**Hand-over note: tracked RC pickup**

I visited a hobby distributor whose customers drive scale trucks on winter trails, where wheeled models sink in snow and sand. They want a radio-controlled 1:8 scale crawler pickup on tracks: a single-cab truck with a load bed that still looks like a road vehicle.

**Volume and cost**
- 2,000 trucks a year, at a works cost of no more than 300 euros each.

**Size and load**
- Fits a carrying case of 750 x 360 x 300 mm inside, steering straight.
- No more than 5 kg ready to run, plus 0.5 kg in the bed.

**Driving**
- A crawling speed of no more than 2 km/h at full throttle, and at least 3 km/h for the way home, chosen from the transmitter.
- Climbs 30 degrees fully loaded.
- Clears a 55 mm stone under the middle 120 mm of its width.
- Puts one corner on a 50 mm stone with the other corners still on the ground.
- Keeps going when one side hangs free, yet turns easily on firm ground. The driver chooses from the transmitter.
- Turns within a 2.5 m circle.

**Surroundings**
- Sand, mud, wet grass and splashes, but no diving. Expect knocks against rocks and landings on one corner.

**Must fit**
- Their 7.4 V pack, 138 x 47 x 25 mm, with a T plug.
- Their six-channel 2.4 GHz radio.
- Driven hubs with the trade's 12 mm hexagon and M4 nut.

**Handling**
- Plug and switch reached without tools. No pins or clips through the paintwork.

**The maker**
A model factory with presses, lathes, machining centres, moulding and forming machines, printers and an assembly hall. Its regular suppliers cover castings, forgings, powder metal, gears, springs, rubber, sheet work, tube, extrusions, coatings, electronics and standard parts.

---

## What the trail asks of the truck

I size for the limits: 5 kg plus 0.5 kg, or 54 N.

- **Climb:** 54 N x sin 30° = 27 N of pull, plus rolling drag.
- **Landing on one corner:** I take twice the weight, 108 N, on one track. The track stands 133 mm out and the shock's foot 57 mm, so that shock takes 108 x (1 + 133 / 57) / 2 = 180 N, while its partner is pulled to its stop.
- **Jammed track:** the motor keeps pushing, so something must slip before steel breaks.
- **Collision in the fast gear:** 5.5 kg at up to 1.25 m/s, lightly loaded on a fresh pack, is 4.3 J.

## Four small tracks or two long ones

| Choice | Taken | Rejected, and why |
|---|---|---|
| Ground drive | Four triangular track units on two live axles | Two full-length belts: a stiff belt frame bridges a 50 mm stone and lifts its neighbours |
| Axle height | Portal gears, axle 14.8 mm above the hub | Axle in line with the hub: only 50 mm under the bowl, and twice the half-shaft torque |
| Speeds | Two, 84:1 and 37:1 | 84:1 alone gives 1.4 km/h. 37:1 alone is too fast to crawl, and pulls only 37 N against 27 N |
| Body | Formed sheet with moulded trim | Fully moulded shell: large tools spread over 2,000 trucks a year work against the 300 euros |

The track centres are 266 mm apart and the belts 51 mm wide, which keeps the truck inside the case. The wheelbase is 375 mm.

Each unit has a 12-tooth sprocket between two 2 mm plates, five roller stations and a 28-lug belt. A woven ply holds the 14.5 mm pitch. The unit rocks about its hub, held by a small spring damper.

At the idler and middle stations a straight 4 mm axle passes through a bore that opens to 4.3 mm. The 6.5 mm roller spacers so bear on a ring 1 mm wide, and the nuts can be pulled tight. A 6 mm axle would need a 6.3 mm bore there, and leave the spacers only its rim.

## From motor to belt

A 45 W 550 motor gives 0.04 N m at 11,000 rpm. The low ratio is 55/15 x 33/17 x 33/17 x 32/11 x 25/12 = 84. One sprocket turn moves 174 mm of belt, so low gear gives 1.4 km/h. The 27/23 pair gives 3.1 km/h.

At 70 % efficiency the pull in low gear is 0.04 x 84 x 0.7 / 0.0277 m = 85 N, against 27 N needed.

Both gear pairs have 50 teeth at module 0.8, so they share a 20 mm shaft distance and stay in mesh. A dog ring picks one. A spring between shift rod and fork lets the servo finish its stroke while the dogs stand tip to tip.

A slipper clutch protects the rest. 32 N on two fibre faces at 9.3 mm mean radius, with friction of 0.3, slips at 0.18 N m. Through ratios of 3.77 and 2.91, less about 14 % in the gears, that is 1.7 N m on one half shaft. Its flatted end, taken as a 3 mm round, then sees 16 x 1,700 / (π x 27) = 320 MPa; quenched and tempered, the steel yields in shear at about 0.58 x 900 = 520 MPa. A stalled motor without the clutch would bring over 1,200 MPa.

The portal gears double the torque only at the last step, to 3.5 N m.

## Gripping when one side hangs free

Open bevel differentials let the truck turn. A collar in each axle ties one half shaft to the carrier. A spring pushes it home and a servo pulls it out, so the dogs can wait until they line up.

| Movement | Needs | Has |
|---|---|---|
| Steering, standing, straight ahead | 1.3 N m at both kingpins (2 x 0.8 x 13.5 N x 62 mm) | 1.8 N m at stall (servo 1.47 x 27/22), 0.86 N m continuous: for short moves |
| Lock | 1.7 N on a 6 mm horn: 0.01 N m, doubled for sheath friction | 0.045 N m continuous |
| Gear shift | 2.5 N on a 6 mm horn: 0.015 N m, doubled likewise; nearly twice that while the dogs stand tip to tip | 0.045 N m continuous, 0.09 N m at stall: for moments |

The steering servo rides on the front axle, so suspension travel doesn't steer the truck. Its 22 mm horn swings 38° and turns the 27 mm knuckle arms 30°.

## Letting the axles twist

Four links locate the front axle. The rear has three and a Panhard rod. The shocks have 25 mm of stroke, half of it used by the truck's weight. Their feet stand 113 mm apart, so one axle alone lifts a track by 25 x 266 / 113 = 59 mm over its partner.

The springs have 0.38 N/mm. Half a kilogram over the rear axle takes 4.9 / (2 x 0.38) = 6.5 mm of the 13 mm left before the bump stops.

## What each piece is made of

| Pieces | Material | Process and what it asks |
|---|---|---|
| Rails | 6061-T6, 5 mm | Milled flat profiles |
| Links, cross rods, shock bodies | 6061-T6 | Turned; the rods have tapped ends |
| Track plates, damper arms | 6061-T6, 2 mm | Stamped |
| Motor plate | 6061-T6, 4 mm | Laser cut; its two seats are reamed in one jig to set the mesh |
| Axle, portal and gearbox cases, brackets, rollers, sprockets | PA6-GF30 | Injection moulded; drafted walls, lap joints on portals and gearbox |
| Front bumper, bull bar | PA6 | Injection moulded; unfilled, to bend before it breaks |
| Motor pinion; its spur gear | 42CrMo4; acetal | Turned and hobbed, the hob running out into the 8.6 mm hub, since the teeth's root is only 7.5 mm across; injection moulded |
| Other spur gears | Sintered steel | Pressed with finished bores; free gears ground |
| Differential and axle bevels | 42CrMo4 | Metal injection moulded, hardened |
| Differential carriers | Zinc | Die cast, then drilled |
| Shafts, joints | 42CrMo4 | Turned and milled |
| Cab, bed | PVC | Thermoformed, trimmed, painted |
| Trim; lenses; inner arches | ABS; PC; PP | Injection moulded |
| Windows | PET | Die cut |
| Belts | Natural rubber | Moulded over a polyester ply |

The cost aim also decides against milled metal gear cases.

Motor, servos, controller, receiver, bearings, rod ends, small dampers, magnets and screws are bought.

## Leads and pull wires

The pack lies in a tray behind the gearbox, and the 60 A controller sits between the front shock towers. Its 6 V regulator feeds the receiver and four servos, which with the throttle use five of the six channels. Lock and shift servos stay on the frame. Sheathed 0.6 mm wires with screw adjusters reach the moving axles and the gearbox.

## Building it and getting back in

Axles and gearbox are closed first, with the slipper set before the motor plate goes on. The rails close round skid plate and gearbox; then come towers and controller, axles, shocks, and the floors with receiver and small servos. Track units push onto the hexagons last.

The body drops onto four magnet pairs. Pegs in sockets take the side loads, so the magnets only hold it down.

## Against the brief

- **Case:** met; 650 x 321 x 273 mm of 750 x 360 x 300 mm, over shackles, roller axles and snorkel.
- **Mass:** estimated at 4.1 kg against 5 kg; to be weighed.
- **Half a kilogram in the bed:** springs have the travel; the thin floor is to be tested.
- **Speeds:** 1.4 and 3.1 km/h by calculation at rated motor speed; to be timed at full throttle. Almost unloaded on a fresh pack, the motor (0.19 N m at stall) nears 11,000 / (1 - 0.04 / 0.19) x 8.4 / 7.4 = 15,800 rpm: 1.97 km/h in low gear. That is why the motor pair is 15/55; a 17/53 pair on the same shaft distance would reach 2.3 km/h, a miss. Both gears sit close to their limits on nominal motor figures, so low gear is to be timed on a fresh pack and high gear on a low one. Too fast a low gear calls for a 14/56 motor pair, which alone would slow high gear to 2.9 km/h, so a 28/22 high pair must go in with it and bring back 3.1 km/h. Too slow a high gear calls for the 28/22 pair alone.
- **30° climb:** pull is sufficient; grip is to be tested.
- **55 mm stone:** met; 65 mm under the axle bowl, 78 mm under the belly. Beside each track the damper and its arm hang to about 35 mm, and will catch stones first; they still need a guard.
- **50 mm under one corner:** met by geometry, 59 mm.
- **One side free, easy turning:** locks provided; to be tested under load. Front and rear axles are driven as one, so tight turns on firm ground scrub the belts: at 30° the front runs 1 / cos 30° = 1.15 times as far as the rear. If that turns heavily, the front drive needs a release.
- **2.5 m circle:** 1.9 m by geometry; track scrub is to be tested.
- **Knocks and landings:** the bump stops hold, at 180 N / 12 mm² = 15 MPa. Shock towers and portal covers aren't shown to hold; they are to be worked out for that landing and the front bumper for 4.3 J, then all tested.
- **Mud and splashes:** to be tested. The controller, its switch and all servos are bought waterproof, since a short at 60 A can start a fire. Grease alone would not keep water out of the joints, so gearbox, spur housing, axles and portals are closed on a bead of neutral silicone. The same silicone seals the receiver's lid and the leads that leave its box. Where shafts leave the cases the bearings have rubber seals, whose drag the timed runs must include. All this comes at some cost. The shift rod's bore and the lock wires' sheaths still have only grease, and the track units' bearings have no rubber seals. That stays open: the bearings must become 2RS types, and the rod and sheath ends need rubber boots.
- **Pack, radio, hubs:** met: a 139 x 49 mm tray, five of six channels, 12 mm hexagons with M4 nuts. The damper stud, 43 mm from the hub, must come off for a deep wheel.
- **Plug and switch without tools, clean paintwork:** met; the body lifts off its magnets by hand, and the bolts that join cab and bed are hidden between them. Taking the pack out still means four screws.
- **300 euros:** not costed, so undecided until the prices of all pieces and the assembly are added up. Formed body, moulded cases, stamped plates and sintered gears serve it.

design.py (build123d, millimetres) builds the pieces and their assembly, and ends with product, the parts list, where each made piece names the folder of its shop programs. Its other words: bodies: what moves as one, the first standing still; joins: how the copies of a body hold; joints: a tree, each at 0 in the pose drawn; stops: copies that meet at the end of a range; loops: pins that close a linkage; couples: gears, screws, belts and cables; followers: pushed along until they touch; springs: their two ends; cables: drawn only; order: each copy with the way it comes from, and how far; show: about six seconds of the product at work; bends: pressed aside as the other moves; yearly: how many are made in a year; spec: the ratings, loads, sizes and flows of such a product; drives: what moves each axis. Part 1 of 5:

FILE: design.py
"""Tracked 1:8 scale crawler pickup. x runs rearward, the left side is -y, the origin is on the floor at mid-wheelbase."""

import functools
import math

from build123d import *


# ---- General
WHEELBASE = 375
DRAFT = 1
SLIM = 0.6  # draft of ribs, lugs and bores
CLEAR_3, PILOT_3, CLEAR_2, PILOT_2 = 3.2, 2.4, 2.4, 1.8  # holes for 2.9 and 2.2 thread-forming screws
SIDES = (-1, 1)
X, Y, Z = Vector(1, 0, 0), Vector(0, 1, 0), Vector(0, 0, 1)
CUT = Mode.SUBTRACT

# ---- Body
CAB_SHEET, BED_SHEET, SKIN = 2.5, 2, 0.95  # PVC sheet, and the mean wall that is left once it is drawn to 2.6 and 2.1 times its area
TAPE, PANE_TAPE, SCREEN_TAPE, FOAM = 0.2, 0.25, 0.4, 0.6  # film and foam tapes under what is stuck inside the shells
INSIDE = SKIN + TAPE
SILL_Z, BED_EDGE_Z, CREASE_Z, BELT_Z, GUTTER_Z, ROOF_Z = 110, 123, 165, 197, 256, 266
BODY_HALF, BODY_LEAN = 117, 2
NOSE_X, NOSE_HALF, NOSE_SWEEP, NOSE_EDGE_Z = -274, 58, 7, 141
COWL_X, DOOR_X, CAB_BACK_X = -132, (-102, 31), 52
SCREEN_X, GLASS_HALF = (-108, -61), (103, 88.5)  # at the belt line and at the gutter
HOOD_Z = (185, 196)  # at the nose and at the cowl
SEAM_WIDE, SEAM_DEEP, SURROUND, WING_SEAM_X = 1.2, 0.25, 3, -137
ROOF_RIBS = (-48, -16, 16, 48)
SIDE_WINDOW = [(-83, 202.5, 3.5), (14, 202.5, 3.5), (14, 248, 3.5), (-45, 248, 5)]
SCREEN = [(-88, 201.5, 4), (88, 201.5, 4), (76, 250.5, 4), (-76, 250.5, 4)]
BACK_WINDOW = [(-69, 222, 6), (69, 222, 6), (63, 251, 6), (-63, 251, 6)]
PANE, PANE_LAP = 0.8, 2  # the windows are panes behind cut-outs
FRONT_ARCH = [(-243, 139), (-227, 155, 18), (-139, 156, 22), (-118, SILL_Z)]
FRONT_FLARE = [(-257, 139), (-234, 167, 30), (-131, 169, 30), (-105, SILL_Z)]
REAR_ARCH = [(133, BED_EDGE_Z), (152, 155, 10), (232, 155, 14), (264, BED_EDGE_Z)]
REAR_FLARE = [(117, BED_EDGE_Z), (143, 164, 14), (241, 164, 20), (283, BED_EDGE_Z)]
FLARE_OUT, TRIM_WALL, FLARE_JOINT = 6, 1.6, [(-146, 146), (-132, 166)]
CHASSIS_ROOM = [(-74, 104), (74, 104), (74, 168, 6), (-74, 168, 6)]  # cut from the cab's back and the bed's front
TIE_AT, TIE_SIZE, TIE_HOLES, TIE_PLATE = (91.5, 153.5), (27, 55), 42, 2.6  # where cab and bed are bolted together
BED_X, BED_TOP_Z, BED_FLOOR_Z, BED_RIM = (57, 328), 190, 185, 9  # the shallow load floor
BED_HOOKS_X, TAIL_HOOKS_Y = (86, 139, 192, 245, 298), (-56, 0, 56)
GUARD_X, GUARD_TOP_Z, GUARD_BARS = 59.5, 271, (-37, 0, 37)
LAMP_Z, LAMP_OUT = (150, 173), 1.8
MARKER_AT, HANDLE_AT, MIRROR_AT = (-126, 168), (9, 175), (-91, 187)
STEP_X, STEP_SIZE, STEP_T = 88, (40, 15), 3
SNORKEL_PATH, SNORKEL_D = [(-150, 197), (-94, 200), (-53, 249), (-55, 262)], 8
MAGNET_D, MAGNET_H, POST_X, POST_Y, POST_TOP_Z = 10, 3, -210, 78, 182
PEG_D, PEG_PLAY, SOCKET_DEEP = 13, 0.3, 2.5  # each magnet of the chassis stands in a peg, which enters a socket of the body

# ---- Bumpers
BUMPER_X, BUMPER_BACK_X, BUMPER_WALL = -300, -266, 2.2
# across, then x of the face, z of the face's top and bottom, and z of the underside
BUMPER_ROWS = [(0, BUMPER_X, 131, 113, 104), (55, BUMPER_X, 131, 113, 105), (86, -288, 138, 117, 114), (121, -274, 138, 122, 120.5)]
WING_END_X, WING_RELIEF = -245, (-272, 102)  # the wings' undersides are cut back from this x and y, for a steered and rocked track
UPRIGHT_Y, TUBE_D = 50, 7
TOP_TUBE = [(-284, 0, 174), (-284, UPRIGHT_Y, 174), (-274.5, 111, 172), (-273, 112, 138)]
LOW_TUBE = [(-295, 0, 144), (-295, UPRIGHT_Y, 144), (-273.1, 112, 146)]
SPOT_AT, SPOT_D = (-290.5, 30, 158.5), 24
SHACKLE_AT, FAIRLEAD_Z, FAIRLEAD_HOLES = (-305, 47, 122), 119, 16
TAIL_X, TAIL_Z = 333, (108, 129)
TAIL_LAMP_AT, TAIL_LAMP_SIZE, TAIL_SHACKLE_AT = (76, 117), (32, 12), (338, 46, 115)
TAIL_SCREWS = [(s * TAIL_SHACKLE_AT[1] + t * 7, 119.5) for s in SIDES for t in SIDES]

# ---- Chassis
RAIL_IN, RAIL_T, RAIL_DEEP = 33.5, 5, 14
RAIL_OUT = RAIL_IN + RAIL_T
RAIL_LINE = [(-263, 114), (-241, 114, 12), (-223, 133, 12), (-106, 133, 16), (-76, 99, 16), (68, 99, 16), (100, 135, 16), (252, 135, 16), (278, 113, 16), (311, 113)]
BUMPER_HOLES_X = (-257, -246)
CROSS_RODS = [(BUMPER_HOLES_X[1], 114), (-233, 122.5), (204, 135), (305, 113)]
SKID_HOLES, SKID_Z = [(-26, 99), (26, 99)], (80, 82.6)
TOWER_X, TOWER_T, TOWER_FOOT, TOWER_HOLE_Z, SHOCK_TOP_Z = 168, 4.4, 21, 134, 177
DECK_X, DECK_Z, DECK_HOLE_Z = (-201, -157), 153, 159
TRAY_X, TRAY_HALF, TRAY_Z, TRAY_HOLES_X, HOOP_X = (44.5, 187.5), 24.5, 137, (110, 134), (56, 150)
FLOOR_X, FLOOR_OUT, FLOOR_Z, SLIDER_SEAT = (-104, 86), 88, (106.5, 108.5), 1.5
SLIDER_ARMS_X, SLIDER_HOLES_Y, SLIDER_X, SLIDER_Y = (-64.5, 47), (68, 81), (-102, 57), (110, 126)
SLIDER_ARM, SLIDER_FOOT_Z, SLIDER_FOOT_T = (11, 14), 96.5, 3.2  # an arm's width and depth at the rail, and its screw there
POST_HOLES, CROSSBAR_Z = [(POST_X - 4, 133), (POST_X + 4, 133)], 170.5
BODY_BAR_X, BODY_BAR_Z, BAR_TOP_Z, BAR_LEG = 290, 109.5, 121, 4.4
FRONT_LINER = [(-258, 124), (-246, 149, 30), (-222, 167, 30), (-138, 167, 24), (-112, 122, 12), (-105, 110)]
REAR_LINER = [(108, 118), (124, 122, 6), (142, 160, 14), (232, 160, 16), (256, 132, 8), (281, 128)]
LINER_OUT, LINER_IN, LINER_WALL = 110, 66, 1.5
HUMP_LONG, HUMP_OUT, HUMP_HIGH, HUMP_NOTCH = 42, 87, 4, (18, 73)  # over each shock

# ---- Bearings (bore, outside, width) and ball joints
MR105, MR115, B625, B693, B6700, B6703, B624 = (5, 10, 4), (5, 11, 4), (5, 16, 5), (3, 8, 4), (10, 15, 4), (17, 23, 4), (4, 13, 5)
JOURNAL_PLAY, SEAT_PLAY, LEAD_IN = 0.02, 0.04, 0.4  # bearings slide onto their shafts and into their moulded seats, up to a shoulder
LIP, LIP_HIGH, LIP_DRAFT = 1.1, 1.5, 6  # the lap joint that centres and seals the halves of a gear case
BALL_D, BALL_WIDE, END_LONG, STUD, LINK_D = 5.8, 8, 12, 6, 5
INSERT = (3, 4, 4)  # heat-set insert M3x4
SHAFT_D, SHAFT_FLATS, KEY_PLAY = 5, 4, 0.06
JOURNAL = SHAFT_D - JOURNAL_PLAY
JOINT_SLOT, JOINT_SLOT_END, PIN_HOLE = 1.65, 2, 1.48  # the hardened sides of the slot drive the pin of a universal joint, which is tight in its cup
SLIDE_PLAY, PRESS, BUSH_D = 0.16, 0.08, 7  # of hardened collars on their shafts; interference in plastics
BACKLASH, RELIEF = 0.1, 1.5  # a thread ends in a relief

# ---- Track unit; x and z from the hub, w across from the belt's middle
HUB_Z, TRACK_Y = 72, 133
BELT_WIDE, BELT_T, TREAD, BELT_LUGS, BELT_PITCH, LUG_HIGH, LUG_WIDE = 51, 2, 4, 28, 14.5, 4.2, 15
CORD_WIDE, CORD_T, CORD_UNDER = 44, 0.5, 0.5  # the woven ply that holds the pitch, and the rubber inside it
SPROCKET_TEETH, SPROCKET_WIDE, END_ROLLER_D, MID_ROLLER_D, ROLLER_WIDE = 12, 16, 28, 24, 9
SPROCKET_D = round(SPROCKET_TEETH * BELT_PITCH / math.pi - 2 * CORD_UNDER - CORD_T, 1)
IDLER, END_STATIONS, MID_STATIONS = (-74, -23), [(-44, -52), (57.5, -52)], [(-9.5, -54), (23, -54)]
PLATE_W, PLATE_T, ROLLER_W, AXLE_END_W = 9, 2, 21.5, 27.5
THRUST_D, THRUST_BORE, THRUST_GAP, THRUST_RELIEF = 10, 7.2, 0.5, 0.4  # a roller's collar runs clear of spacer and bearing, and stops it when the belt's guide lugs push it inward
EARS, BOGIE_PIVOT, DAMPER_HOLE, DAMPER_ARM_END = [(-30.5, -13), (30.5, -13)], (6.5, -43.5), (-25, -31), (31, -29.5)
HUB_SCREWS = [(0, 15.8), (-13.7, -7.9), (13.7, -7.9)]
HUB_HEX, HOUSING_HIGH, DAMPER_W, SEAT_T = 12, 7, 21, 1  # 12 mm wheel hexagon
ROCK_STROKE = (-8.8, 7.4)  # of the track damper, for 15 degrees each way

# ---- Portal; u runs outward from the kingpin
GEAR_MODULE, PORTAL_TEETH, PORTAL_SHIFT = 0.8, (12, 25), 0.3
PORTAL_DROP = GEAR_MODULE * sum(PORTAL_TEETH) / 2
AXLE_Z, KINGPIN_Y, STEER_ARM = HUB_Z + PORTAL_DROP, 78, (27, 1)
PORTAL_BEARINGS_U, PORTAL_GEAR_U, PORTAL_SPLIT_U, PORTAL_FACE_U = (7, 19.5), (12, 19), 15.5, 22
PORTAL_SCREWS = [(s * x, y) for s in SIDES for x, y in ((7.8, 7.2), (13.9, -11), (11.5, -23.2))]
HUB_BEARING_U, HUB_BOSS_D = 24, 20.4  # the stub's outer bearing stands out toward the track
HEX_U, HEX_SCREW_U, STUB_END_U = (HUB_BEARING_U + B625[2], 43), 34.5, 52
KNUCKLE_LUG, YOKE_LUG, LUG_T, KINGPIN_FLANGE = (7.6, 12), (12.2, 16.4), 4.4, 2.3
JOINT_BALL, JOINT_BARREL, JOINT_PIN, JOINT_NECK, CUP_D, CUP_BORE, CUP_LIP, CUP_DEEP, CUP_REACH = 8, 3, 1.5, 4.4, 10, 8.3, 2, 4.3, 12

# ---- Axle; from the middle of the half shafts, with +x toward the gearbox
CROWN_MODULE, CROWN_TEETH, CROWN_FACE, PINION_Y = 0.9, (11, 32), 3.8, -3
DIFF_MODULE, DIFF_TEETH, DIFF_FACE, DIFF_INSIDE, CARRIER_D = 0.8, (10, 14), 2.5, 7.5, 20.4
CARRIER_SCREWS = [(s * 7.6, t * 3.5) for s in SIDES for t in SIDES]
CROSS_PIN, CROSS_PIN_HOLE, CARRIER_FLAT = (2, 18), 1.98, 9.1  # the pin is pressed in, and two fingers of the ring gear cover its ends
CARRIER_BEARINGS_Y, TUBE_BEARING_Y, TUBE_END_Y, PINION_BEARINGS_X, PINION_CUP_X = (-15, 9.8), 61, 66.5, (15.5, 23), 27.2
SLEEVE_Y, SLEEVE_SIZE, SPIGOT_HEX, COTTER_AT = 55, (20, 21), 14, (58.5, -7)  # yokes and rear portals slide onto the tube's hexagon, and a bolt crosses both
COLLAR_Y, LOCK_TRAVEL, LOCK_ROD_Z, LOCK_WALL_Y = 19.3, 2.6, 10.3, 29
SHELL_PILOTS, SHELL_BOSS = [(-45, -9.3), (45, -9.3)], 8
SHELL_SCREWS = [*SHELL_PILOTS, (-45, 9.3), (-36, 9.3), (-36, -9.3), (36, -9.3), (28, 16.6), (-1, -18.6)]
LOCK_ROD_END, FERRULE_Y, FERRULE, SHEATH_Y, SHEATH_D, WIRE_D = 11.4, 35.6, (4, 3), 40, 1.8, 0.6  # stranded wire in a PTFE-lined sheath
LOW_LUG, TOP_LUG, PANHARD_LUG, DAMPER_LUG = (19, 50.5, -5), (21.5, 0, 16), (0, 80, 14.2), (-27, 9, 1.2)
SERVO_AT, SERVO_SIZE, SERVO_HOLES, SERVO_OUTPUT, HORN_LONG = (-12, -2, 28.2), (40.5, 20, 38), (48, 10), 10, 22

# ---- Suspension
LOW_PIVOT, TOP_PIVOT, PANHARD_PIVOT = (40, 27, 88), (74, RAIL_IN, 103), (221, -27, 121)
SHOCK_STROKE, SAG, BUMP_STOP = 25, 12, 9  # the truck's weight takes up half of the stroke; the stop leaves room for the folded boot
SHOCK_D, SHOCK_BORE, SHOCK_ROD, SHOCK_CAP, SHOCK_FLOOR, PISTON_T, SHOCK_BOSS = 15, 10, 3, 8, 5, 3, 5.5
PISTON_LONG, PISTON_HOLES, CAP_SEAL, GLAND_D = 6.5, 3.5, (10, 1, 0.8), 12.1  # O-ring: bore, cord, and cord as squeezed

# ---- Gearbox
MOTOR_MODULE, MOTOR_TEETH = 0.6, (15, 55)
LOW_TEETH, HIGH_TEETH = (17, 33), (27, 23)  # the final pair is as the low one
SHAFT_GAP, MOTOR_GAP = GEAR_MODULE * sum(LOW_TEETH) / 2, MOTOR_MODULE * sum(MOTOR_TEETH) / 2
OUTPUT = (0, 100)
LAY = (OUTPUT[0] + SHAFT_GAP * math.sin(math.radians(8)), OUTPUT[1] + SHAFT_GAP * math.cos(math.radians(8)))
MAIN = (LAY[0] + SHAFT_GAP * math.sin(math.radians(30)), LAY[1] + SHAFT_GAP * math.cos(math.radians(30)))
MOTOR, SHIFT_ROD = (MAIN[0] - MOTOR_GAP, MAIN[1]), (LAY[0] + 17, LAY[1])
CASE_IN, CASE_WALL, CASE_END, GEAR_WIDE = 16, 2.2, 22, 5
LOW_X, HIGH_X, FINAL_X, DOG_X, DOG_WIDE, DOG_HIGH, SHIFT_TRAVEL = -15.5, 5, 10.5, -8.4, 6.5, 2, 4.7
FORK_X, FORK_T, FORK_HUB = DOG_X + DOG_WIDE / 2, 1.8, 6
DOGS, DOG_T, DOG_GAP = 6, 2, 3.5  # the dogs can enter over 13 degrees in every 60
SHIFT_ROD_D, SHIFT_ROD_X, ROD_CLIP = 3, (-24.5, 29), (2.3, 6, 0.6)  # E-clip DIN 6799: groove, outside, thickness
CASE_SCREWS, CASE_FEET = [(-19, 110), (-12.2, 133.5), (29.7, 126.5), (22.7, 102.3)], [(11, -14), (11, 14)]
HOUSING_X, HOUSING_BACK, HOUSING_PILOT, HOUSING_SCREWS = (-66, -25), 2.5, 12, [(-3, 131), (23, 131), (MAIN[0], 148.4), (13, 125)]
MOTOR_X, MOTOR_D, MOTOR_LONG, MOTOR_SHAFT, MOTOR_HOLES, MOTOR_BOSS = -70, 37, 57, 3.175, 25, 13  # 550 can
PLATE_SCREWS, SPUR_X, SLIPPER_T = [(MAIN[0] + 9, MAIN[1] + 18.7), (MAIN[0] + 9, MAIN[1] - 18.7), (MOTOR[0] - 14, MOTOR[1] + 18)], -56.5, 2
SPUR_WIDE, SLIPPER_D, PAD_HEX, PAD_BORE, PAD_T, PAD_SUNK = 4, 26, 24, 12, 1, 0.5
PROP_SLEEVE, PROP_SLOT, PROP_SHAFT, PROP_PIN_AT, PROP_PIN_HOLE = 72, (44, 66), 66, 57, 1.98

# ---- Electrics
SMALL_SERVO, SMALL_HOLES, SMALL_OUTPUT, SMALL_HORN, HORN_TOP = (28, 13, 28), 34, 7, 6, 12.1
CLAMP, CLAMP_HOLE, STOP_T, ADJUSTER = (5, 4.6), 1.6, 5, (6, 3, 3)  # a horn's wire clamp, and the stem, head and tail of a sheath's adjuster
LOCK_SERVOS_X, LOCK_SERVO_Y, SHIFT_SERVO_AT = (-38, 19), -56, (22, 62, 130)
RECEIVER_AT, RECEIVER_BOX, AERIAL_AT = (-29, 64), (46, 32, 20), (-29, 84)
BATTERY, CONTROLLER, PLUG, PLUG_AT = (138, 47, 25), (36, 32, 18), (16, 14, 8), (10, 10, 162)


# ================================================================ Sketches and features
def sin(degrees):
    return math.sin(math.radians(degrees))


def cos(degrees):
    return math.cos(math.radians(degrees))


def tan(degrees):
    return math.tan(math.radians(degrees))


def polar(r, degrees, centre=(0, 0)):
    return centre[0] + r * cos(degrees), centre[1] + r * sin(degrees)


def bearing_to(a, b):
    """The direction from a to b, in degrees."""
    return math.degrees(math.atan2(b[1] - a[1], b[0] - a[0]))


def level(z):
    """The plane of (x, y) at z."""
    return Plane.XY.offset(z)


def across(x):
    """The plane of (y, z) at x; it faces +x."""
    return Plane.YZ.offset(x)


def along(y):
    """The plane of (x, z) at y; it faces -y."""
    return Plane.XZ.offset(-y)


def bent(points, radii, closed=False):
    """The edges of a line through points, with its corners rounded."""
    edges, corners = [], []
    for k, (p, r) in enumerate(zip(points, radii)):
        if not r or not closed and k in (0, len(points) - 1):
            corners.append((p, None, p))
            continue
        a, b = (points[k - 1] - p).normalized(), (points[(k + 1) % len(points)] - p).normalized()
        half = a.get_angle(b) / 2
        corners.append((p + a * (r / tan(half)), p + (a + b).normalized() * (r / sin(half) - r), p + b * (r / tan(half))))
    for k, (start, middle, end) in enumerate(corners):
        if middle is not None:
            edges.append(Edge.make_three_point_arc(start, middle, end))
        following = corners[(k + 1) % len(corners)][0]
        if (closed or k + 1 < len(corners)) and (following - end).length > 1e-6:
            edges.append(Edge.make_line(end, following))
    return edges


def anticlockwise(corners):
    area = sum(a[0] * b[1] - b[0] * a[1] for a, b in zip(corners, [*corners[1:], corners[0]]))
    return list(corners) if area > 0 else list(corners)[::-1]


def outline(*corners):
    """A face through corners (u, v) or (u, v, radius)."""
    corners = anticlockwise(corners)
    return Face(Wire(bent([Vector(c[0], c[1]) for c in corners], [c[2] if len(c) > 2 else 0 for c in corners], True)))


def grown(corners, by):
    """The corners of an outline that lies further out by so much."""
    corners, out = anticlockwise(corners), []
    for k, c in enumerate(corners):
        p, before, after = (Vector(q[0], q[1]) for q in (c, corners[k - 1], corners[(k + 1) % len(corners)]))
        a, b = (p - before).normalized().cross(Z), (after - p).normalized().cross(Z)
        q = p + (a + b) * (by / (1 + a.dot(b)))
        out.append((q.X, q.Y, max(c[2] + by * math.copysign(1, a.cross(b).Z), 0.3) if len(c) > 2 and c[2] else 0))
    return out


def both_sides(half):
    """The corners of an outline that is symmetric in u, from those of one half."""
    return [*half, *((-c[0], *c[1:]) for c in half[::-1] if c[0])]


def span(u0, u1, v0, v1, r=0):
    return outline((u0, v0, r), (u1, v0, r), (u1, v1, r), (u0, v1, r))


def oblong(w, h, r=0, at=(0, 0)):
    return span(at[0] - w / 2, at[0] + w / 2, at[1] - h / 2, at[1] + h / 2, r)


def disc(d, at=(0, 0)):
    return Face(Wire.make_circle(d / 2, Plane((at[0], at[1], 0))))


def hexagon(flats):
    return outline(*(polar(flats / 2 / cos(30), 60 * k) for k in range(6)))


def flatted(d, flats):
    """A round with two flats, which face along u."""
    u, v = flats / 2, math.sqrt(d * d - flats * flats) / 2
    return Face(Wire([Edge.make_line((u, -v), (u, v)), Edge.make_three_point_arc((u, v), (0, d / 2), (-u, v)),
                      Edge.make_line((-u, v), (-u, -v)), Edge.make_three_point_arc((-u, -v), (0, -d / 2), (u, -v))]))


def normals(circles):
    """For circles (u, v, d) in anticlockwise order: the outward direction of the tangent from each to the next."""
    return [bearing_to(a, b) - math.degrees(math.acos((a[2] - b[2]) / 2 / math.dist(a[:2], b[:2]))) for a, b in zip(circles, [*circles[1:], circles[0]])]


def hull(*circles):
    """The face inside a band round circles (u, v, d)."""
    circles = anticlockwise(circles)
    out, edges = normals(circles), []
    for k, c in enumerate(circles):
        following, wrap = circles[(k + 1) % len(circles)], (out[k] - out[k - 1]) % 360
        edges.append(Edge.make_three_point_arc(*(polar(c[2] / 2, out[k] - wrap * f, c) for f in (1, 0.5, 0))))
        edges.append(Edge.make_line(polar(c[2] / 2, out[k], c), polar(following[2] / 2, out[k], following)))
    return Face(Wire(edges))


def strip(path, wide, r=0):
    """The corners of a band along an open path of (u, v), its bends rounded to r at the middle."""
    points, left, right = [Vector(p[0], p[1]) for p in path], [], []
    for k, p in enumerate(points):
        a = (p - points[k - 1] if k else points[1] - p).normalized()
        b = (points[k + 1] - p).normalized() if k + 1 < len(points) else a
        out, turn = Z.cross(a + b) * (wide / 2 / (1 + a.dot(b))), math.copysign(wide / 2, a.cross(b).Z)
        radius = (path[k][2] if len(path[k]) > 2 else r) * (0 < k < len(points) - 1)
        left.append(((p + out).X, (p + out).Y, radius and radius - turn))
        right.append(((p - out).X, (p - out).Y, radius and radius + turn))
    return right + left[::-1]


def prism(plane, face, height, draft=0):
    """The face, drawn on plane, extruded by height (backward if negative) and narrowing by draft."""
    solid = Solid.extrude_taper(face, Z * abs(height), draft) if draft else Solid.extrude(face, Z * abs(height))
    return (solid.mirror(Plane.XY) if height < 0 else solid).moved(plane.location)


def pad(plane, face, height, draft=0, mode=Mode.ADD):
    add(prism(plane, face, height, draft), mode=mode)


def pocket(plane, face, depth, draft=0):
    pad(plane, face, depth, draft, CUT)


def pad_both(plane, face, front, back, draft=DRAFT, mode=Mode.ADD):
    """A pad to both sides of a parting plane, widest on it."""
    add([prism(plane, face, front, draft), prism(plane, face, -back, draft)], mode=mode)


def spun(profile, plane=Plane.XY):
    """The profile of (r, z) corners, revolved about the plane's normal."""
    return Solid.revolve(Plane.XZ * outline(*profile), 360, Axis.Z).moved(plane.location)


def turned(*profile, plane=Plane.XY, mode=Mode.ADD):
    add(spun(profile, plane), mode=mode)


def pin(at, way, d, length):
    return Solid.make_cylinder(d / 2, length, Plane(Vector(at), z_dir=Vector(way)))


def boss(at, way, d, length, draft=0):
    tip = d - 2 * length * tan(draft)
    add(Solid.make_cone(d / 2, tip / 2, length, Plane(Vector(at), z_dir=Vector(way))) if draft else pin(at, way, d, length))


def holes(places, way, d, depth):
    add([pin(at, way, d, depth) for at in places], mode=CUT)


def bearing_seat(floor, way, kind, deep, lead=LEAD_IN):
    """A bearing's seat, from its shoulder to a chamfered mouth."""
    r = (kind[1] + SEAT_PLAY) / 2
    turned((0, 0), (r, 0), (r, deep - lead), (r + lead, deep), (0, deep), plane=Plane(Vector(floor), z_dir=Vector(way)), mode=CUT)


def lap_tongue(plane, room, way):
    """The lip that stands beyond a case's parting; room gives the inside's outline, grown by so much."""
    add(prism(plane, room(LIP - SEAT_PLAY / 2), way * LIP_HIGH, LIP_DRAFT).cut(prism(plane, room(0), way * LIP_HIGH, -DRAFT)))


def lap_rebate(plane, room, way):
    pocket(plane, room(LIP), way * (LIP_HIGH + 0.2), LIP_DRAFT)


def magnet_socket(at):
    """A magnet's pocket above at, and below it the socket for a peg of the chassis."""
    r = (PEG_D + PEG_PLAY) / 2
    turned((0, -SOCKET_DEEP), (r + 0.6, -SOCKET_DEEP), (r + 0.03, 0.8 - SOCKET_DEEP), (r, 0), (MAGNET_D / 2, 0), (MAGNET_D / 2, MAGNET_H), (0, MAGNET_H), plane=Plane(Vector(at)), mode=CUT)


def lofted(sections, ruled=True):
    return Solid.make_loft([s.outer_wire() for s in sections], ruled)


def tapered(plane, corners, height, draft):
    """As prism, for outlines with hollow curves."""
    return lofted([plane * outline(*corners), plane.offset(height) * outline(*grown(corners, -abs(height) * tan(draft)))])


def stacked(*runs):
    """One solid through runs of sections; a run of two is ruled, a longer one flows. Each run starts on the last section of the one before."""
    skins = [f for run in runs for f in Shell.make_loft([s.outer_wire() for s in run], len(run) == 2).faces()]
    solid = Solid(Shell([runs[0][0], *skins, runs[-1][-1]])).fix()
    return solid if solid.volume > 0 else Solid(solid.wrapped.Reversed())


def tube(points, d, r):
    """A round bar through points, with bends of radius r."""
    path = Wire(bent([Vector(p) for p in points], [r] * len(points)))
    return Solid.sweep(Face(Wire.make_circle(d / 2, Plane(path @ 0, z_dir=path % 0))), path)


def handed(part, side):
    """A left-hand piece as it is, or its mirror image for the right."""
    with BuildPart() as piece:
        add(part if side < 0 else part.mirror(Plane.XZ))
    return piece.part


# ================================================================ Body shell
def side_y(z):
    """Half the width of the body's lower panels at height z."""
    return BODY_HALF - (z - SILL_Z) * tan(BODY_LEAN)


def lean(z):
    return (z - SILL_Z) * tan(BODY_LEAN)


def flank(inset=0.0):
    """The plane of (x, z) on the left lower panels; it faces outward."""
    return Plane((0, inset - side_y(0), 0), X, (0, -cos(BODY_LEAN), sin(BODY_LEAN)))


def plan(z, x0, x1, half, front_r, back_r):
    return level(z) * outline((x0, -half, front_r), (x1, -half, back_r), (x1, half, back_r), (x0, half, front_r))


@functools.cache
def front_clip(w):
    """Wings and hood as one solid that lies w inside the paint."""

    def section(z_nose, z_cowl, inset, back):
        slope = (z_cowl - z_nose) / (COWL_X - NOSE_X)
        nose, stretch = NOSE_X + lean(z_nose) + back + w, math.hypot(1, slope)
        half = [side_y(z_nose + slope * (x - NOSE_X)) - inset - w for x in (nose + NOSE_SWEEP, DOOR_X[0] + 6)]
        corners = [(NOSE_HALF, nose, 60 - w), (half[0], nose + NOSE_SWEEP, 17 - w), (half[1], DOOR_X[0] + 6, 0)]
        plane = Plane((0, 0, z_nose - slope * NOSE_X), (1, 0, slope), (-slope, 0, 1))
        return plane * outline(*((x * stretch, y, r) for y, x, r in both_sides(corners)))

    nose, cowl = HOOD_Z[0] - w, HOOD_Z[1] - w
    foot, crease, ledge = section(SILL_Z - 4, SILL_Z - 4, 0, 0), section(174 - 0.7 * w, 180 - 0.7 * w, 0, 0), section(176.5 - w / 2, 182.5 - w / 2, 2.6, 1)
    shoulder = [ledge, section(nose - 4.5, cowl - 6, 4.4 - 0.4 * w, 3.5 - 0.55 * w), section(nose - 1.6, cowl - 1.4, 8.5 - 0.7 * w, 9 - 0.8 * w), section(nose, cowl, 17 - w, 21 - w)]
    rear = [(-320, 90), (DOOR_X[0] - w, 90), (DOOR_X[0] - w - 2, CREASE_Z + 5), (COWL_X + 8, 184), (COWL_X + 2 + w, 184), (COWL_X + 1 + w, 220), (-320, 220)]
    hood = Plane((NOSE_X, 0, HOOD_Z[0] - 1 - w), (COWL_X - NOSE_X, 0, HOOD_Z[1] - HOOD_Z[0]), (HOOD_Z[0] - HOOD_Z[1], 0, COWL_X - NOSE_X))
    with BuildPart() as solid:
        add(stacked([foot, crease], [crease, ledge], shoulder))
        add(prism(along(130), outline(*rear), 260), mode=Mode.INTERSECT)
        for s in SIDES:
            pocket(Plane((DOOR_X[0] - 2, s * side_y(CREASE_Z), CREASE_Z - 1), (-20, -s * 0.6, 16), (16, s * 36, 20 + 1.35)).offset(-w), oblong(90, 20), 10)
        add(lofted([hood * outline((24, -56, 10), (150, -66, 4), (150, 66, 4), (24, 56, 10)), hood.offset(3) * outline((48, -46, 8), (140, -56, 3), (140, 56, 3), (48, 46, 8))]))
    return solid.part


def screen_plane(w=0.0):
    """The plane of the windscreen, (across, up the glass); it faces forward."""
    up = Vector(SCREEN_X[1] - SCREEN_X[0], 0, GUTTER_Z - BELT_Z).normalized()
    return Plane((SCREEN_X[0], 0, BELT_Z), -Y, (-Y).cross(up)).offset(-w)


GLASS_LEAN = math.degrees(math.atan2(GLASS_HALF[0] - GLASS_HALF[1], GUTTER_Z - BELT_Z))


def glass_plane(w=0.0):
    """The plane of the left side window, (x, height up the glass with the belt line at its z); it faces outward."""
    up = Vector(0, sin(GLASS_LEAN), cos(GLASS_LEAN))
    return Plane(Vector(0, -GLASS_HALF[0], BELT_Z) - up * BELT_Z, X, X.cross(up)).offset(-w)


def back_plane(x, w=0.0):
    """The plane of (y, z) on a back wall that stands at x at sill height; it faces rearward."""
    return Plane((x - lean(0), 0, 0), Y, (cos(BODY_LEAN), 0, sin(BODY_LEAN))).offset(-w)


@functools.cache
def cab_form(w):
    """The whole cab as one solid that lies w inside the paint."""

    def lower(z, inset, back=0):
        return plan(z, COWL_X - 3 + lean(z) + w, CAB_BACK_X - lean(z) - back - w, side_y(z) - inset - w, 0, 7 - w)

    def upper(z, front=0, inset=0, back=0):
        t = (z - BELT_Z) / (GUTTER_Z - BELT_Z)
        x = SCREEN_X[0] + t * (SCREEN_X[1] - SCREEN_X[0]) + w / abs(screen_plane().z_dir.X)
        half = GLASS_HALF[0] + t * (GLASS_HALF[1] - GLASS_HALF[0]) - w / cos(GLASS_LEAN)
        return plan(z, x + front, CAB_BACK_X - 1 - lean(z) - back - w, half - inset, 10 - w, 8 - w)

    foot, crease, ledge = lower(SILL_Z - 4, 0.2), lower(CREASE_Z - w / 2, 0.2), lower(CREASE_Z + 1.5 - w / 2, 1.8)
    waist, step = lower(181 - w / 2, 1.8), lower(182.5 - w / 2, 2.9)
    shoulder = [step, lower(188 - w / 4, 3.8, 0.1), lower(193.5 - w / 2, 6 - w / 8, 0.2), lower(BELT_Z - 0.4 - w, 9.5 - 0.7 * w, 0.4)]
    glass, gutter = upper(BELT_Z - 0.6), upper(GUTTER_Z - w / 2)
    roof = [gutter, *(upper(ROOF_Z - drop - w, *(inset - k * w for inset in insets)) for drop, insets, k in ((5.5, (0.6, 1, 0.7), 0.25), (2, (4.5, 5, 3), 0.55), (0, (18, 16, 9), 0.8)))]
    with BuildPart() as solid:
        add(stacked([foot, crease], [crease, ledge], [ledge, waist], [waist, step], shoulder))
        add(stacked([upper(BELT_Z - 2.2, -1.6 * w, -1.6 * w), glass], [glass, gutter], roof))
        add(front_clip(w))
        for y in ROOF_RIBS:
            pad(level(ROOF_Z - 0.5 - w), oblong(66 - w, 16 - w, 5, (3, y)), 1.7, 55)
    return solid.part


def seam_cutters(side_lines, wide):
    return [prism(along(y), outline(*strip(line, wide)), 45) for line in side_lines for y in (-80, 125)]


def seamed(form, cutters, w):
    """The form w inside the paint, with panel seams sunk where the cutters cross it."""
    grooves = [c.cut(form(w + SEAM_DEEP)) for c in cutters]
    return form(w).cut(*grooves)


SCREEN_FLAT = [(y, (z - BELT_Z) / screen_plane().y_dir.Z, r) for y, z, r in SCREEN]
SIDE_WINDOW_FLAT = [(x, BELT_Z + (z - BELT_Z) / cos(GLASS_LEAN), r) for x, z, r in SIDE_WINDOW]


def surround(plane, window, w):
    """The cutter of the groove round a window."""
    half, top = (SEAM_WIDE + w) / 2, plane.offset(0.1)
    return prism(top, outline(*grown(window, SURROUND + half)), -SEAM_DEEP - 0.1, 30).cut(prism(top, outline(*grown(window, SURROUND - half)), -SEAM_DEEP - 0.1, -30))


@functools.cache
def cab_seamed(w):
    front, back, wide = DOOR_X[0] + 2, DOOR_X[1], SEAM_WIDE + w
    door = [(front, 105), (front + 1, 192), (front + 6, 198), (-47.5, 254.2, 6), (back - 1, 254.2, 4), (back + 1, 198), (back, 105)]
    wings = prism(level(CREASE_Z - 5), oblong(wide, 260, 0, (WING_SEAM_X, 0)), 50)
    left = [surround(glass_plane(w), SIDE_WINDOW_FLAT, w)]
    if w:  # inside, the sheet runs into the tool's grooves in round beads
        on_glass = glass_plane(w + 0.8 * SEAM_DEEP - 3)
        left.append(tube([on_glass.from_local_coords((x, BELT_Z + max(z - BELT_Z, 2.2) / cos(GLASS_LEAN))) for x, z, *_ in door[2:6]], 6, 4))
    grooves = [surround(screen_plane(w), SCREEN_FLAT, w), surround(back_plane(CAB_BACK_X - 1, w), BACK_WINDOW, w), *left, *(groove.mirror(Plane.XZ) for groove in left)]
    return seamed(cab_form, [wings, *seam_cutters([door[:3], door[5:]] if w else [door], wide)], w).cut(*grooves)


@functools.cache
def bed_form(w):
    def section(z, inset, front=0):
        return plan(z, BED_X[0] - 1 + lean(z) + front + w, BED_X[1] - lean(z) - inset - w, side_y(z) - inset - w, 4 - w, 6 - w)

    foot, crease, ledge = section(BED_EDGE_Z - 4, 0), section(CREASE_Z + 1 - w / 2, 0), section(CREASE_Z + 2.5 - w / 2, 1.5)
    edge, rim = section(BED_TOP_Z - 1.2 - w / 2, 1.5), BED_RIM - 0.4 * w
    half, x0, x1 = side_y(BED_TOP_Z) - rim, BED_X[0] + rim + 1, BED_X[1] - rim - 3
    with BuildPart() as solid:
        add(stacked([foot, crease], [crease, ledge], [ledge, edge], [edge, section(BED_TOP_Z - w, 2.7 - w / 2, 1.2 - w / 2)]))
        pocket(level(BED_TOP_Z + 1 - w), span(x0, x1, -half, half, 10), BED_FLOOR_Z - BED_TOP_Z - 1, 45)
        for k in range(-3, 4):
            pad(level(BED_FLOOR_Z - 0.5 - w), oblong(BED_X[1] - BED_X[0] - 52 - w, 12 - w, 4, (sum(BED_X) / 2, 26 * k)), 1.7, 55)
    return solid.part


@functools.cache
def bed_seamed(w):
    wide = SEAM_WIDE + w
    panel = prism(across(BED_X[1] - 8), span(-107 - w / 2, 107 + w / 2, 134 - w / 2, BED_TOP_Z - 4), 12)
    posts = [[(x, SILL_Z), (x, BED_TOP_Z - 4)] for x in (BED_X[0] + 9, BED_X[1] - 12)]
    return seamed(bed_form, [panel, *seam_cutters(posts, wide)], w)


def arch_opening(arch, front=None):
    """The corners of a wheel arch's cut-out, which runs out below the body's edge."""
    start = [(front, 100), (front, NOSE_EDGE_Z), (arch[0][0] + 2, NOSE_EDGE_Z)] if front else [(arch[0][0] - 3, arch[0][1] - 5)]
    (x0, z0, _), (x1, z1) = arch[-2:]
    return [*start, *arch[1:-1], (x1 + (x1 - x0) * 10 / (z0 - z1), z1 - 10)]


def hood_z(x):
    return HOOD_Z[0] + (HOOD_Z[1] - HOOD_Z[0]) * (x - NOSE_X) / (COWL_X - NOSE_X)


def hood_plane(side):
    """The plane of the hood above a magnet post."""
    return Plane((POST_X, side * POST_Y, hood_z(POST_X)), Y, (HOOD_Z[0] - HOOD_Z[1], 0, COWL_X - NOSE_X))


def screen_plan():
    """The windscreen's cut-out, seen from above."""
    return [(SCREEN_X[0] + (z - BELT_Z) * (SCREEN_X[1] - SCREEN_X[0]) / (GUTTER_Z - BELT_Z), y, r) for y, z, r in SCREEN]


TIE_BOLTS = [(s * TIE_AT[0], TIE_AT[1] + t * TIE_HOLES / 2) for s in SIDES for t in SIDES]


def make_cab():
    with BuildPart() as cab:
        add(cab_seamed(0))
        pocket(level(SILL_Z), oblong(900, 400), -10)
        add(cab_seamed(SKIN), mode=CUT)
        pocket(along(130), outline(*arch_opening(FRONT_ARCH, NOSE_X - 10)), 260)
        pocket(along(130), outline(*SIDE_WINDOW), 260)
        pocket(level(BELT_Z + 1), outline(*screen_plan()), GUTTER_Z - BELT_Z)
        pocket(across(40), outline(*BACK_WINDOW), 15)
        pocket(across(40), outline(*CHASSIS_ROOM), 15)
        holes([(40, *at) for at in TIE_BOLTS], X, CLEAR_3, 15)
    return cab.part


def make_bed():
    with BuildPart() as bed:
        add(bed_seamed(0))
        pocket(level(BED_EDGE_Z), oblong(900, 400), -10)
        add(bed_seamed(SKIN), mode=CUT)
        pocket(along(130), outline(*arch_opening(REAR_ARCH)), 260)
        pocket(across(50), outline(*CHASSIS_ROOM), 15)
        holes([(50, *at) for at in TIE_BOLTS], X, CLEAR_3, 15)
    return bed.part


# ================================================================ Glazing and trim
def pane(corners):
    with BuildPart() as glass:
        pad(Plane.XY, outline(*grown(corners, PANE_LAP)), PANE)
    return glass.part


def make_windscreen():
    return pane(SCREEN_FLAT)


def make_side_window():
    return pane(SIDE_WINDOW_FLAT)


def make_back_window():
    """It is taped along its top and bottom."""
    return pane([(y - math.copysign(PANE_LAP, y), z, r) for y, z, r in BACK_WINDOW])


def flare(edge, arch, side, joint_line=None):
    """An arch flare of L section, lying on the plane of the body's side; its rim is taped on."""
    ridge = [tuple(0.45 * a + 0.55 * b for a, b in zip(p, q)) for p, q in zip(edge, arch)]
    lip = [(q[0] + 0.02 * (p[0] - q[0]), q[1] + 0.02 * (p[1] - q[1]), *q[2:]) for p, q in zip(edge, arch)]
    short = lambda line: [(line[0][0] + 0.15, line[0][1] + 0.2), *line[1:-1], (line[-1][0] - 0.1, line[-1][1] + 0.2)]
    open_below = lambda line: [(line[0][0] - (line[1][0] - line[0][0]) / 4, line[0][1] - (line[1][1] - line[0][1]) / 4), *line[1:-1], *arch_opening(line)[-1:]]
    with BuildPart() as piece:
        add(lofted([outline(*edge, *arch[::-1]), level(FLARE_OUT) * outline(*short(ridge), *short(lip)[::-1])]))
        add(lofted([level(-0.2) * outline(*grown(open_below(edge), -3)), level(FLARE_OUT - TRIM_WALL) * outline(*grown(open_below(ridge), -1))]), mode=CUT)
        if joint_line:
            pocket(level(FLARE_OUT), outline(*strip(joint_line, 0.8)), -0.3, 20)
        if side > 0:
            mirror(about=Plane.XY, mode=Mode.REPLACE)
    return piece.part


def make_front_flare(side):
    return flare(FRONT_FLARE, FRONT_ARCH, side, FLARE_JOINT)


def make_rear_flare(side):
    return flare(REAR_FLARE, REAR_ARCH, side)


def nose_facet(z):
    """The left cheek of the nose at height z: its inner and outer corner in plan."""
    return Vector(NOSE_X + lean(z), -NOSE_HALF, z), Vector(NOSE_X + lean(z) + NOSE_SWEEP, -side_y(z), z)


def cheek_plane():
    """The plane of the left headlamp; it faces forward."""
    inner, outer = nose_facet(sum(LAMP_Z) / 2)
    way = (outer - inner).normalized()
    return Plane(inner + way * 20.5, way, way.cross(nose_facet(LAMP_Z[1])[0] - inner))


def make_headlamp():
    with BuildPart() as lamp:
        pad(Plane.XY, oblong(32, LAMP_Z[1] - LAMP_Z[0], 2), 2.6, 5)
        turned((0, 1.2), (4, 1.4), (9.5, 2.7), (0, 2.7), mode=CUT)
        boss((0, 0, 1), Z, 4, 1.6, 20)
        turned((5.4, 1.2), (6.6, 1.2), (6.3, 2.4), (5.7, 2.4))
        for k in range(-14, 15, 2):
            add(prism(level(2.6), oblong(1, 20, 0, (k, 0)), -0.4, 20).cut(pin((0, 0, 0), Z, 19.6, 3)), mode=CUT)
    return lamp.part


CORNER_VIEW = Plane((-262, -110, 0), (1, -1, 0), (-1, -1, 0))  # looks at the left front corner


def corner_lens(corners, side, flutes=()):
    """A lens that wraps round the corner of the wing."""
    with BuildPart() as lens:
        pad(CORNER_VIEW.offset(-25), outline(*corners), 40, 1)
        add(front_clip(-LAMP_OUT), mode=Mode.INTERSECT)
        add(front_clip(0), mode=CUT)
        for z in flutes:
            add(prism(CORNER_VIEW.offset(-25), span(-15, 8, z - 0.4, z + 0.4), 45).cut(front_clip(SEAM_DEEP - LAMP_OUT)), mode=CUT)
    return handed(lens.part, side)


def make_corner_lamp(side):
    return corner_lens([(-13, 164.2), (19.5, 164.2), (24.5, 171, 1), (20, 173.5, 3), (-13, 173)], side, (166, 168, 170))


def make_indicator(side):
    return corner_lens([(-13, 150), (3, 150, 10), (19.2, 164), (-13, 164)], side)


def make_grille():
    with BuildPart() as grille:
        pad(Plane.XY, oblong(108, 25, 3), 3.6, 4)
        for z in (-7.2, 0, 7.2):
            for y0, y1 in ((-50, -15), (-12, 12), (15, 50)):
                pocket(level(3.6), span(y0, y1, z - 2.4, z + 2.4, 1), -3.7, 6)
    return grille.part


def make_side_marker():
    with BuildPart() as lens:
        pad(Plane.XY, oblong(8, 6, 1), 1.4, 10)
    return lens.part


def make_door_handle():
    with BuildPart() as handle:
        pad(Plane.XY, oblong(21, 8, 1.2), 1.4, 8)
        pad(level(1.4), oblong(16, 3, 1), 2.2, 6)
    return handle.part


MIRROR_PLACE = Vector(MIRROR_AT[0], 3.6 - side_y(MIRROR_AT[1]), MIRROR_AT[1])


def make_mirror(side):
    """Its foot lies on the door, on y = 0; the head is hollow toward the rear."""
    with BuildPart() as piece:
        add(tube([(0, -1, 0), (0, -13, 0), (0, -13, 13)], 4.2, 3))
        turned((0, -3), (5, -3), (4.6, 1.6), (2.6, 3.2), (0, 3.2), plane=along(0))
        add(cab_form(0).moved(Pos(-MIRROR_PLACE)), mode=CUT)
        pad_both(across(0), span(-29, -9, 11, 27, 3), 3, 1.5, 4)
        pad(across(-1.5), span(-28.9, -9.1, 11.1, 26.9, 2.9), -2.5, 40)
        pocket(across(3), span(-27.4, -10.6, 12.6, 25.4, 2), -4.6, 8)
    return handed(piece.part, side)


def snorkel_plane():
    """The snorkel's middle plane, parallel to the right side window; it faces inward."""
    left = glass_plane(-SNORKEL_D / 2 - 1.5)
    return Plane((0, -left.origin.Y, left.origin.Z), X, (0, left.z_dir.Y, -left.z_dir.Z))


def make_snorkel():
    top = Vector(SNORKEL_PATH[-1])
    with BuildPart() as pipe:
        add(tube(SNORKEL_PATH, SNORKEL_D, 12))
        turned((0, -1), (4.6, -1), (7.5, 1), (7.5, 3), (3, 11), (0, 11), plane=Plane(top, Z, top - Vector(SNORKEL_PATH[-2])))
        add(tapered(level(SNORKEL_D / 2 + 1), strip([(-147, 197.2), *SNORKEL_PATH[1:3], (-54.4, 258)], 3.8, 13), -7, 3), mode=CUT)
        for x, v in (polar(k, bearing_to(*SNORKEL_PATH[1:3]), SNORKEL_PATH[1]) for k in (12, 29, 46)):
            boss((x, v, -2.5), Z, 6, SNORKEL_D / 2 + 4, 2)
            pocket(level(SNORKEL_D / 2 + 1.5), disc(2.6, (x, v)), -7, 2)
        pocket(level(7.6), oblong(5, 7, 1.5, (top.X - 0.6, top.Y + 4)), -10.5, 2)
    return pipe.part

def make_cab_guard():
    """In the plane of (y, z), with its feet on the bed rail."""
    foot = BED_TOP_Z + 2
    hoop = [(-105, foot), (-104, 220, 30), (-88, GUARD_TOP_Z - 3, 15), (88, GUARD_TOP_Z - 3, 15), (104, 220, 30), (105, foot)]
    with BuildPart() as guard:
        add([tapered(Plane.XY, strip(hoop, 6.5), 2.2 * s, 14) for s in SIDES])
        pad_both(Plane.XY, span(-104, 104, 213, 218), 1.8, 1.8, 14)
        pad_both(Plane.XY, span(-104, 104, foot, foot + 5), 1.8, 1.8, 1)
        for y in GUARD_BARS:
            pad_both(Plane.XY, span(y - 2, y + 2, 216, GUARD_TOP_Z - 3), 1.6, 1.6, 14)
            pad_both(Plane.XY, outline(*((y + u, z) for u, z in both_sides([(6, 216), (1.2, 224)]))), 1.5, 1.5, 14)
        for y in (-106, 106):
            add(lofted([level(1) * span(y - 1.6, y + 1.6, foot, 213), level(22) * span(y - 1.2, y + 1.2, foot + 0.25, foot + 6)]))
    return guard.part


def make_bed_rail():
    """A cap on the bed's rim, with hooks; the rim lies on z = 0."""
    half, x0, x1 = side_y(BED_TOP_Z - 7) + 0.8, BED_X[0] - 0.4, BED_X[1] - 1.6
    with BuildPart() as rail:
        pad(level(-7), span(x0, x1, -half, half, 2), 9, DRAFT)
        for x, y in [*((x, s * half) for x in BED_HOOKS_X for s in SIDES), *((x1, y) for y in TAIL_HOOKS_Y)]:
            pad_both(level(-7), oblong(3, 3, 0.6, (x + 0.2 * (x == x1), y + math.copysign(0.2, y) * (x != x1))), 3.5, 3, 3)
        pocket(level(-7), span(x0 + 1.5, x1 - 1.5, 1.5 - half, half - 1.5, 1), 7, DRAFT)
        pocket(level(2), span(x0 + 9, x1 - 10, 10 - half, half - 10, 6), -2.1, 5)
    return rail.part


TIE_X = (CAB_BACK_X + BED_X[0] - 1) / 2


def body_gap(z):
    """Half the gap between the cab's back and the bed's front."""
    return TIE_X - CAB_BACK_X + lean(z)


def make_body_spacer():
    """A wedge-shaped ladder that is bolted between the cab's back and the bed's front; z runs along the truck."""
    wide, high = TIE_SIZE
    wedge = [(s * high, t * body_gap(TIE_AT[1] + s * high)) for s, t in ((-1, -1), (1, -1), (1, 1), (-1, 1))]
    with BuildPart() as spacer:
        for s in SIDES:
            pad_both(Plane.XY, oblong(2.6, high, 0.6, (s * (wide / 2 - 1.3), 0)), 6, 6)
            pad_both(Plane.XY, oblong(wide - 2, 2.6, 0, (0, s * TIE_HOLES / 2)), 6, 6)
            pad_both(Plane.XY, disc(8, (0, s * TIE_HOLES / 2)), 6, 6)
        holes([(0, s * TIE_HOLES / 2, -6) for s in SIDES], Z, CLEAR_3, 12)
        pad(across(-wide), outline(*wedge), 2 * wide, mode=Mode.INTERSECT)
    return spacer.part


def make_body_clamp():
    """A plate inside a shell that spreads the bolts' load; they bear on z = 0, and its other face leans with the wall."""
    wide, high = TIE_SIZE
    slope = high * tan(BODY_LEAN)
    with BuildPart() as plate:
        pad(Plane.XY, oblong(wide, high, 3), 2 * TIE_PLATE, DRAFT)
        pad(across(-wide), outline((-high, 0), (high, 0), (high, TIE_PLATE - slope), (-high, TIE_PLATE + slope)), 2 * wide, mode=Mode.INTERSECT)
        holes([(0, s * TIE_HOLES / 2, 0) for s in SIDES], Z, CLEAR_3, 2 * TIE_PLATE)
    return plate.part


def make_clamp_tape():
    """It keeps a clamp from marking the thin shell."""
    with BuildPart() as tape:
        pad(Plane.XY, oblong(*TIE_SIZE, 3), FOAM)
        holes([(0, s * TIE_HOLES / 2, 0) for s in SIDES], Z, 4, FOAM)
    return tape.part


MOUNT_BACK_X = BED_X[1] - lean(BED_EDGE_Z) - INSIDE


def make_tail_mount():
    """A tray in the bed's tail. Its walls are bonded to the shell in shear; it holds the rear magnets, and the bumper is screwed to it."""
    front, half, z = BODY_BAR_X - 8.5, side_y(BED_EDGE_Z) - INSIDE, BED_EDGE_Z
    plan_view = [(RAIL_OUT + BAR_LEG + 2, BODY_BAR_X + 9, 2), (RAIL_OUT + BAR_LEG + 2, front, 2), (half - 1, front), (half - 1, 313), (104, MOUNT_BACK_X - 1)]
    with BuildPart() as mount:
        add(tapered(level(z), [(x, y, *r) for y, x, *r in both_sides(plan_view)], 2.2, BODY_LEAN))
        pad(level(z), span(MOUNT_BACK_X - 2.6, MOUNT_BACK_X, -105, 105, 0.6), 9.5, BODY_LEAN)
        for s in SIDES:
            pad(level(z), span(front - 0.2, 313.2, *sorted((s * (half - 3), s * half)), 0.9), 20, BODY_LEAN)
            turned((0, -SOCKET_DEEP), (8.2, -SOCKET_DEEP), (8.3, z - BAR_TOP_Z), (8.1, MAGNET_H + 2), (0, MAGNET_H + 2), plane=Plane((BODY_BAR_X, s * POST_Y, BAR_TOP_Z)))
            magnet_socket((BODY_BAR_X, s * POST_Y, BAR_TOP_Z))
        for y, screw_z in TAIL_SCREWS:
            pad(level(z), span(MOUNT_BACK_X - 8, MOUNT_BACK_X, y - 2.3, y + 2.3, 0.5), screw_z - 2.6 - z, SLIM)
            holes([(MOUNT_BACK_X, y, screw_z)], -X, PILOT_2, 9)
    return mount.part


def make_tailgate_latch():
    with BuildPart() as latch:
        pad(Plane.XY, oblong(26, 8.5, 1), 2, 5)
        pad(level(2), oblong(11, 5, 1, (5, 0)), 2.4, 8)
    return latch.part


def make_bed_step():
    """A loop of sheet rubber that hangs under the bed and folds aside for a rising track; its top strap is glued inside the side wall."""
    w, h = STEP_SIZE
    with BuildPart() as step:
        pad(Plane.XY, span(-w / 2, w / 2, -h, 8, 2), STEP_T)
        pocket(Plane.XY, span(3.5 - w / 2, w / 2 - 3.5, 3.2 - h, -2.5, 1), STEP_T)
    return step.part


# ================================================================ Bumpers
def bumper_form(w):
    """The front bumper as a solid that lies w inside its face, open toward the rear."""
    sections = []
    for y, x, top, low, bottom in BUMPER_ROWS[1:]:
        back, reach = BUMPER_BACK_X + bool(w), BUMPER_BACK_X - x
        under = min(11, reach / 2)
        corners = [(x + w, top - w), (x + w, low + 0.4 * w), (x + under + 0.4 * w, bottom + w), (back, bottom + w - reach * tan(1.5)), (back, top - w + reach * tan(1.5))]
        flare_out = (y == BUMPER_ROWS[-1][0])
        sections.append([(u, y + flare_out * ((u - x) * tan(1.5) - w), v) for u, v in corners])
    wires = [Wire.make_polygon([(u, s * y, v) for u, y, v in section]) for s in SIDES for section in sections[::s]]
    return Solid.make_loft(wires, True)


DECK_SCREWS, DECK_SEAT = [(x, s * y) for s in SIDES for x, y in ((-281, UPRIGHT_Y), (SPOT_AT[0] + 7, SPOT_AT[1]))], BUMPER_WALL + 0.1


def shackle_lug(face_x, at, s):
    x, y, z = at
    pad(across(face_x), oblong(4.2, 7, 0.5, (s * y, z)), 1.7 * (x - face_x), SLIM)
    pad(along(s * y + 2.1), span(*sorted((face_x, x + math.copysign(1.5, x))), z - 1.6, z + 1.6), 4.2)
    holes([(x, s * (y - 3), z)], Y * s, CLEAR_2, 6)


def wing_relief(s):
    (x, y), (end, _, top, _, bottom) = WING_RELIEF, BUMPER_ROWS[-1]
    side_view = outline((x, 100), (x, bottom), (WING_END_X, top - 1.2), (WING_END_X + 1, top - 1.2), (WING_END_X + 1, 100))
    return prism(along(s * y), side_view, -s * (end - y + 5))


def make_front_bumper():
    top, end = BUMPER_ROWS[-1][2], BUMPER_ROWS[-1][0]
    with BuildPart() as bumper:
        add(bumper_form(0))
        add(bumper_form(BUMPER_WALL), mode=CUT)
        for s in SIDES:
            add(lofted([across(BUMPER_BACK_X) * span(*sorted((s * (end - 1.9), s * (end + 0.2))), BUMPER_ROWS[-1][4], top + 0.2), across(WING_END_X) * span(*sorted((s * (end - 1.6), s * (end - 0.1))), top - 2, top - 0.1)]))
            add(wing_relief(s), mode=CUT)
            pocket(across(BUMPER_X - 1), outline((s * 63, 117.5, 2.5), (s * 85, 121.5, 3.5), (s * 85, 130, 3.5), (s * 63, 128.5, 2.5)), 18, DRAFT)
            pocket(across(BUMPER_X + 8), oblong(22, 7.5, 3.4, (s * 102, 130.5)), 20, DRAFT)
            arm = s * (RAIL_OUT + 1.8)
            pad(across(BUMPER_BACK_X), oblong(3.6, 13, 0.5, (arm, RAIL_LINE[0][1])), 26, SLIM)
            add(prism(across(BUMPER_X), oblong(4.4, 50, 0, (arm, 115)), BUMPER_BACK_X - BUMPER_X, SLIM) & bumper_form(1))
            for x in BUMPER_HOLES_X:
                boss((x, s * RAIL_OUT, RAIL_LINE[0][1]), Y * s, 7, 3.6)
                holes([(x, s * (RAIL_OUT - 1), RAIL_LINE[0][1])], Y * s, CLEAR_3, 6)
            shackle_lug(BUMPER_X, SHACKLE_AT, s)
            boss((BUMPER_X + 1, s * FAIRLEAD_HOLES, FAIRLEAD_Z), X, 4.8, 6, DRAFT)
            holes([(BUMPER_X, s * FAIRLEAD_HOLES, FAIRLEAD_Z)], X, PILOT_2, 8)
        pocket(across(BUMPER_X), oblong(20, 5, 2, (0, FAIRLEAD_Z)), 3, DRAFT)
        for x, y in DECK_SCREWS:
            boss((x, y, deck_z(x) - DECK_SEAT), Z, 4.6, 1)
            holes([(x, y, 125)], Z, CLEAR_2, 8)
            holes([(x, y, 95)], Z, 5, 14)  # for the driver
    return bumper.part


def deck_z(x, row=1):
    """The height of the bumper's top at x."""
    return BUMPER_ROWS[row][2] + (x - BUMPER_ROWS[row][1]) * tan(1.5)


def bar_x(z):
    """Where the bull bar's middle plane lies at height z."""
    (x0, _, z0), (x1, _, z1) = LOW_TUBE[0], TOP_TUBE[0]
    return x0 + (x1 - x0) * (z - z0) / (z1 - z0)


def make_bull_bar():
    mirrored = lambda half: [(x, -y, z) for x, y, z in half[:0:-1]] + half[1:]
    tilt = Plane((bar_x(0), 0, 0), Y, Y.cross(Vector(TOP_TUBE[0]) - Vector(LOW_TUBE[0])))
    with BuildPart() as bar:
        add(tube(mirrored(TOP_TUBE), TUBE_D, 13))
        add(tube(mirrored(LOW_TUBE), TUBE_D - 1, 8))
        add(Pos(2.2, 0, 0) * tube(mirrored(LOW_TUBE), 3.8, 8), mode=CUT)
        add(Pos(2.7, 0, 0) * tube([(x, y, z - 1 * (z < 140)) for x, y, z in mirrored(TOP_TUBE)], 4.4, 13), mode=CUT)  # cored from behind
        for s in SIDES:
            cheek = prism(along(s * UPRIGHT_Y + 5), outline((BUMPER_X, 128), (BUMPER_X, 146, 8), (-287, 181.5, 4), (-279, 181, 4), (-277, 128)), 10)
            taper = [(s * UPRIGHT_Y + y, n) for y, n in ((-2.05, 0), (-1.7, -30), (1.7, -30), (2.05, 0), (1.9, 12), (-1.9, 12))]
            add(cheek & prism(Plane(tilt.origin, Y, tilt.y_dir), outline(*taper), 220))
            foot = both_sides([(2.45, BUMPER_X), (2.25, -277)])
            pad(level(128), outline(*((x, s * UPRIGHT_Y + y) for y, x in foot)), 10.4)
        add(bumper_form(0), mode=CUT)
        holes([(*at, 125) for at in DECK_SCREWS[::2]], Z, PILOT_2, 14)
    return bar.part


def make_spot_lamp():
    """A bowl that opens toward +z, on a foot that points to -y."""
    r, foot = SPOT_D / 2, deck_z(SPOT_AT[0] + 7) - SPOT_AT[2]
    with BuildPart() as lamp:
        turned((0, -13), (r - 6, -13), (r - 0.8, -6), (r - 0.6, 0), (0, 0))
        pad_both(level(-7), span(-2.2, 2.2, foot, 3 - r, 0.4), 3, 3, 1.5)
        holes([(0, foot - 1, -7)], Y, PILOT_2, 9)
        turned((0, -11.2), (r - 6.9, -11.2), (r - 2.5, -5.3), (r - 2.3, 0), (0, 0), mode=CUT)
    return lamp.part
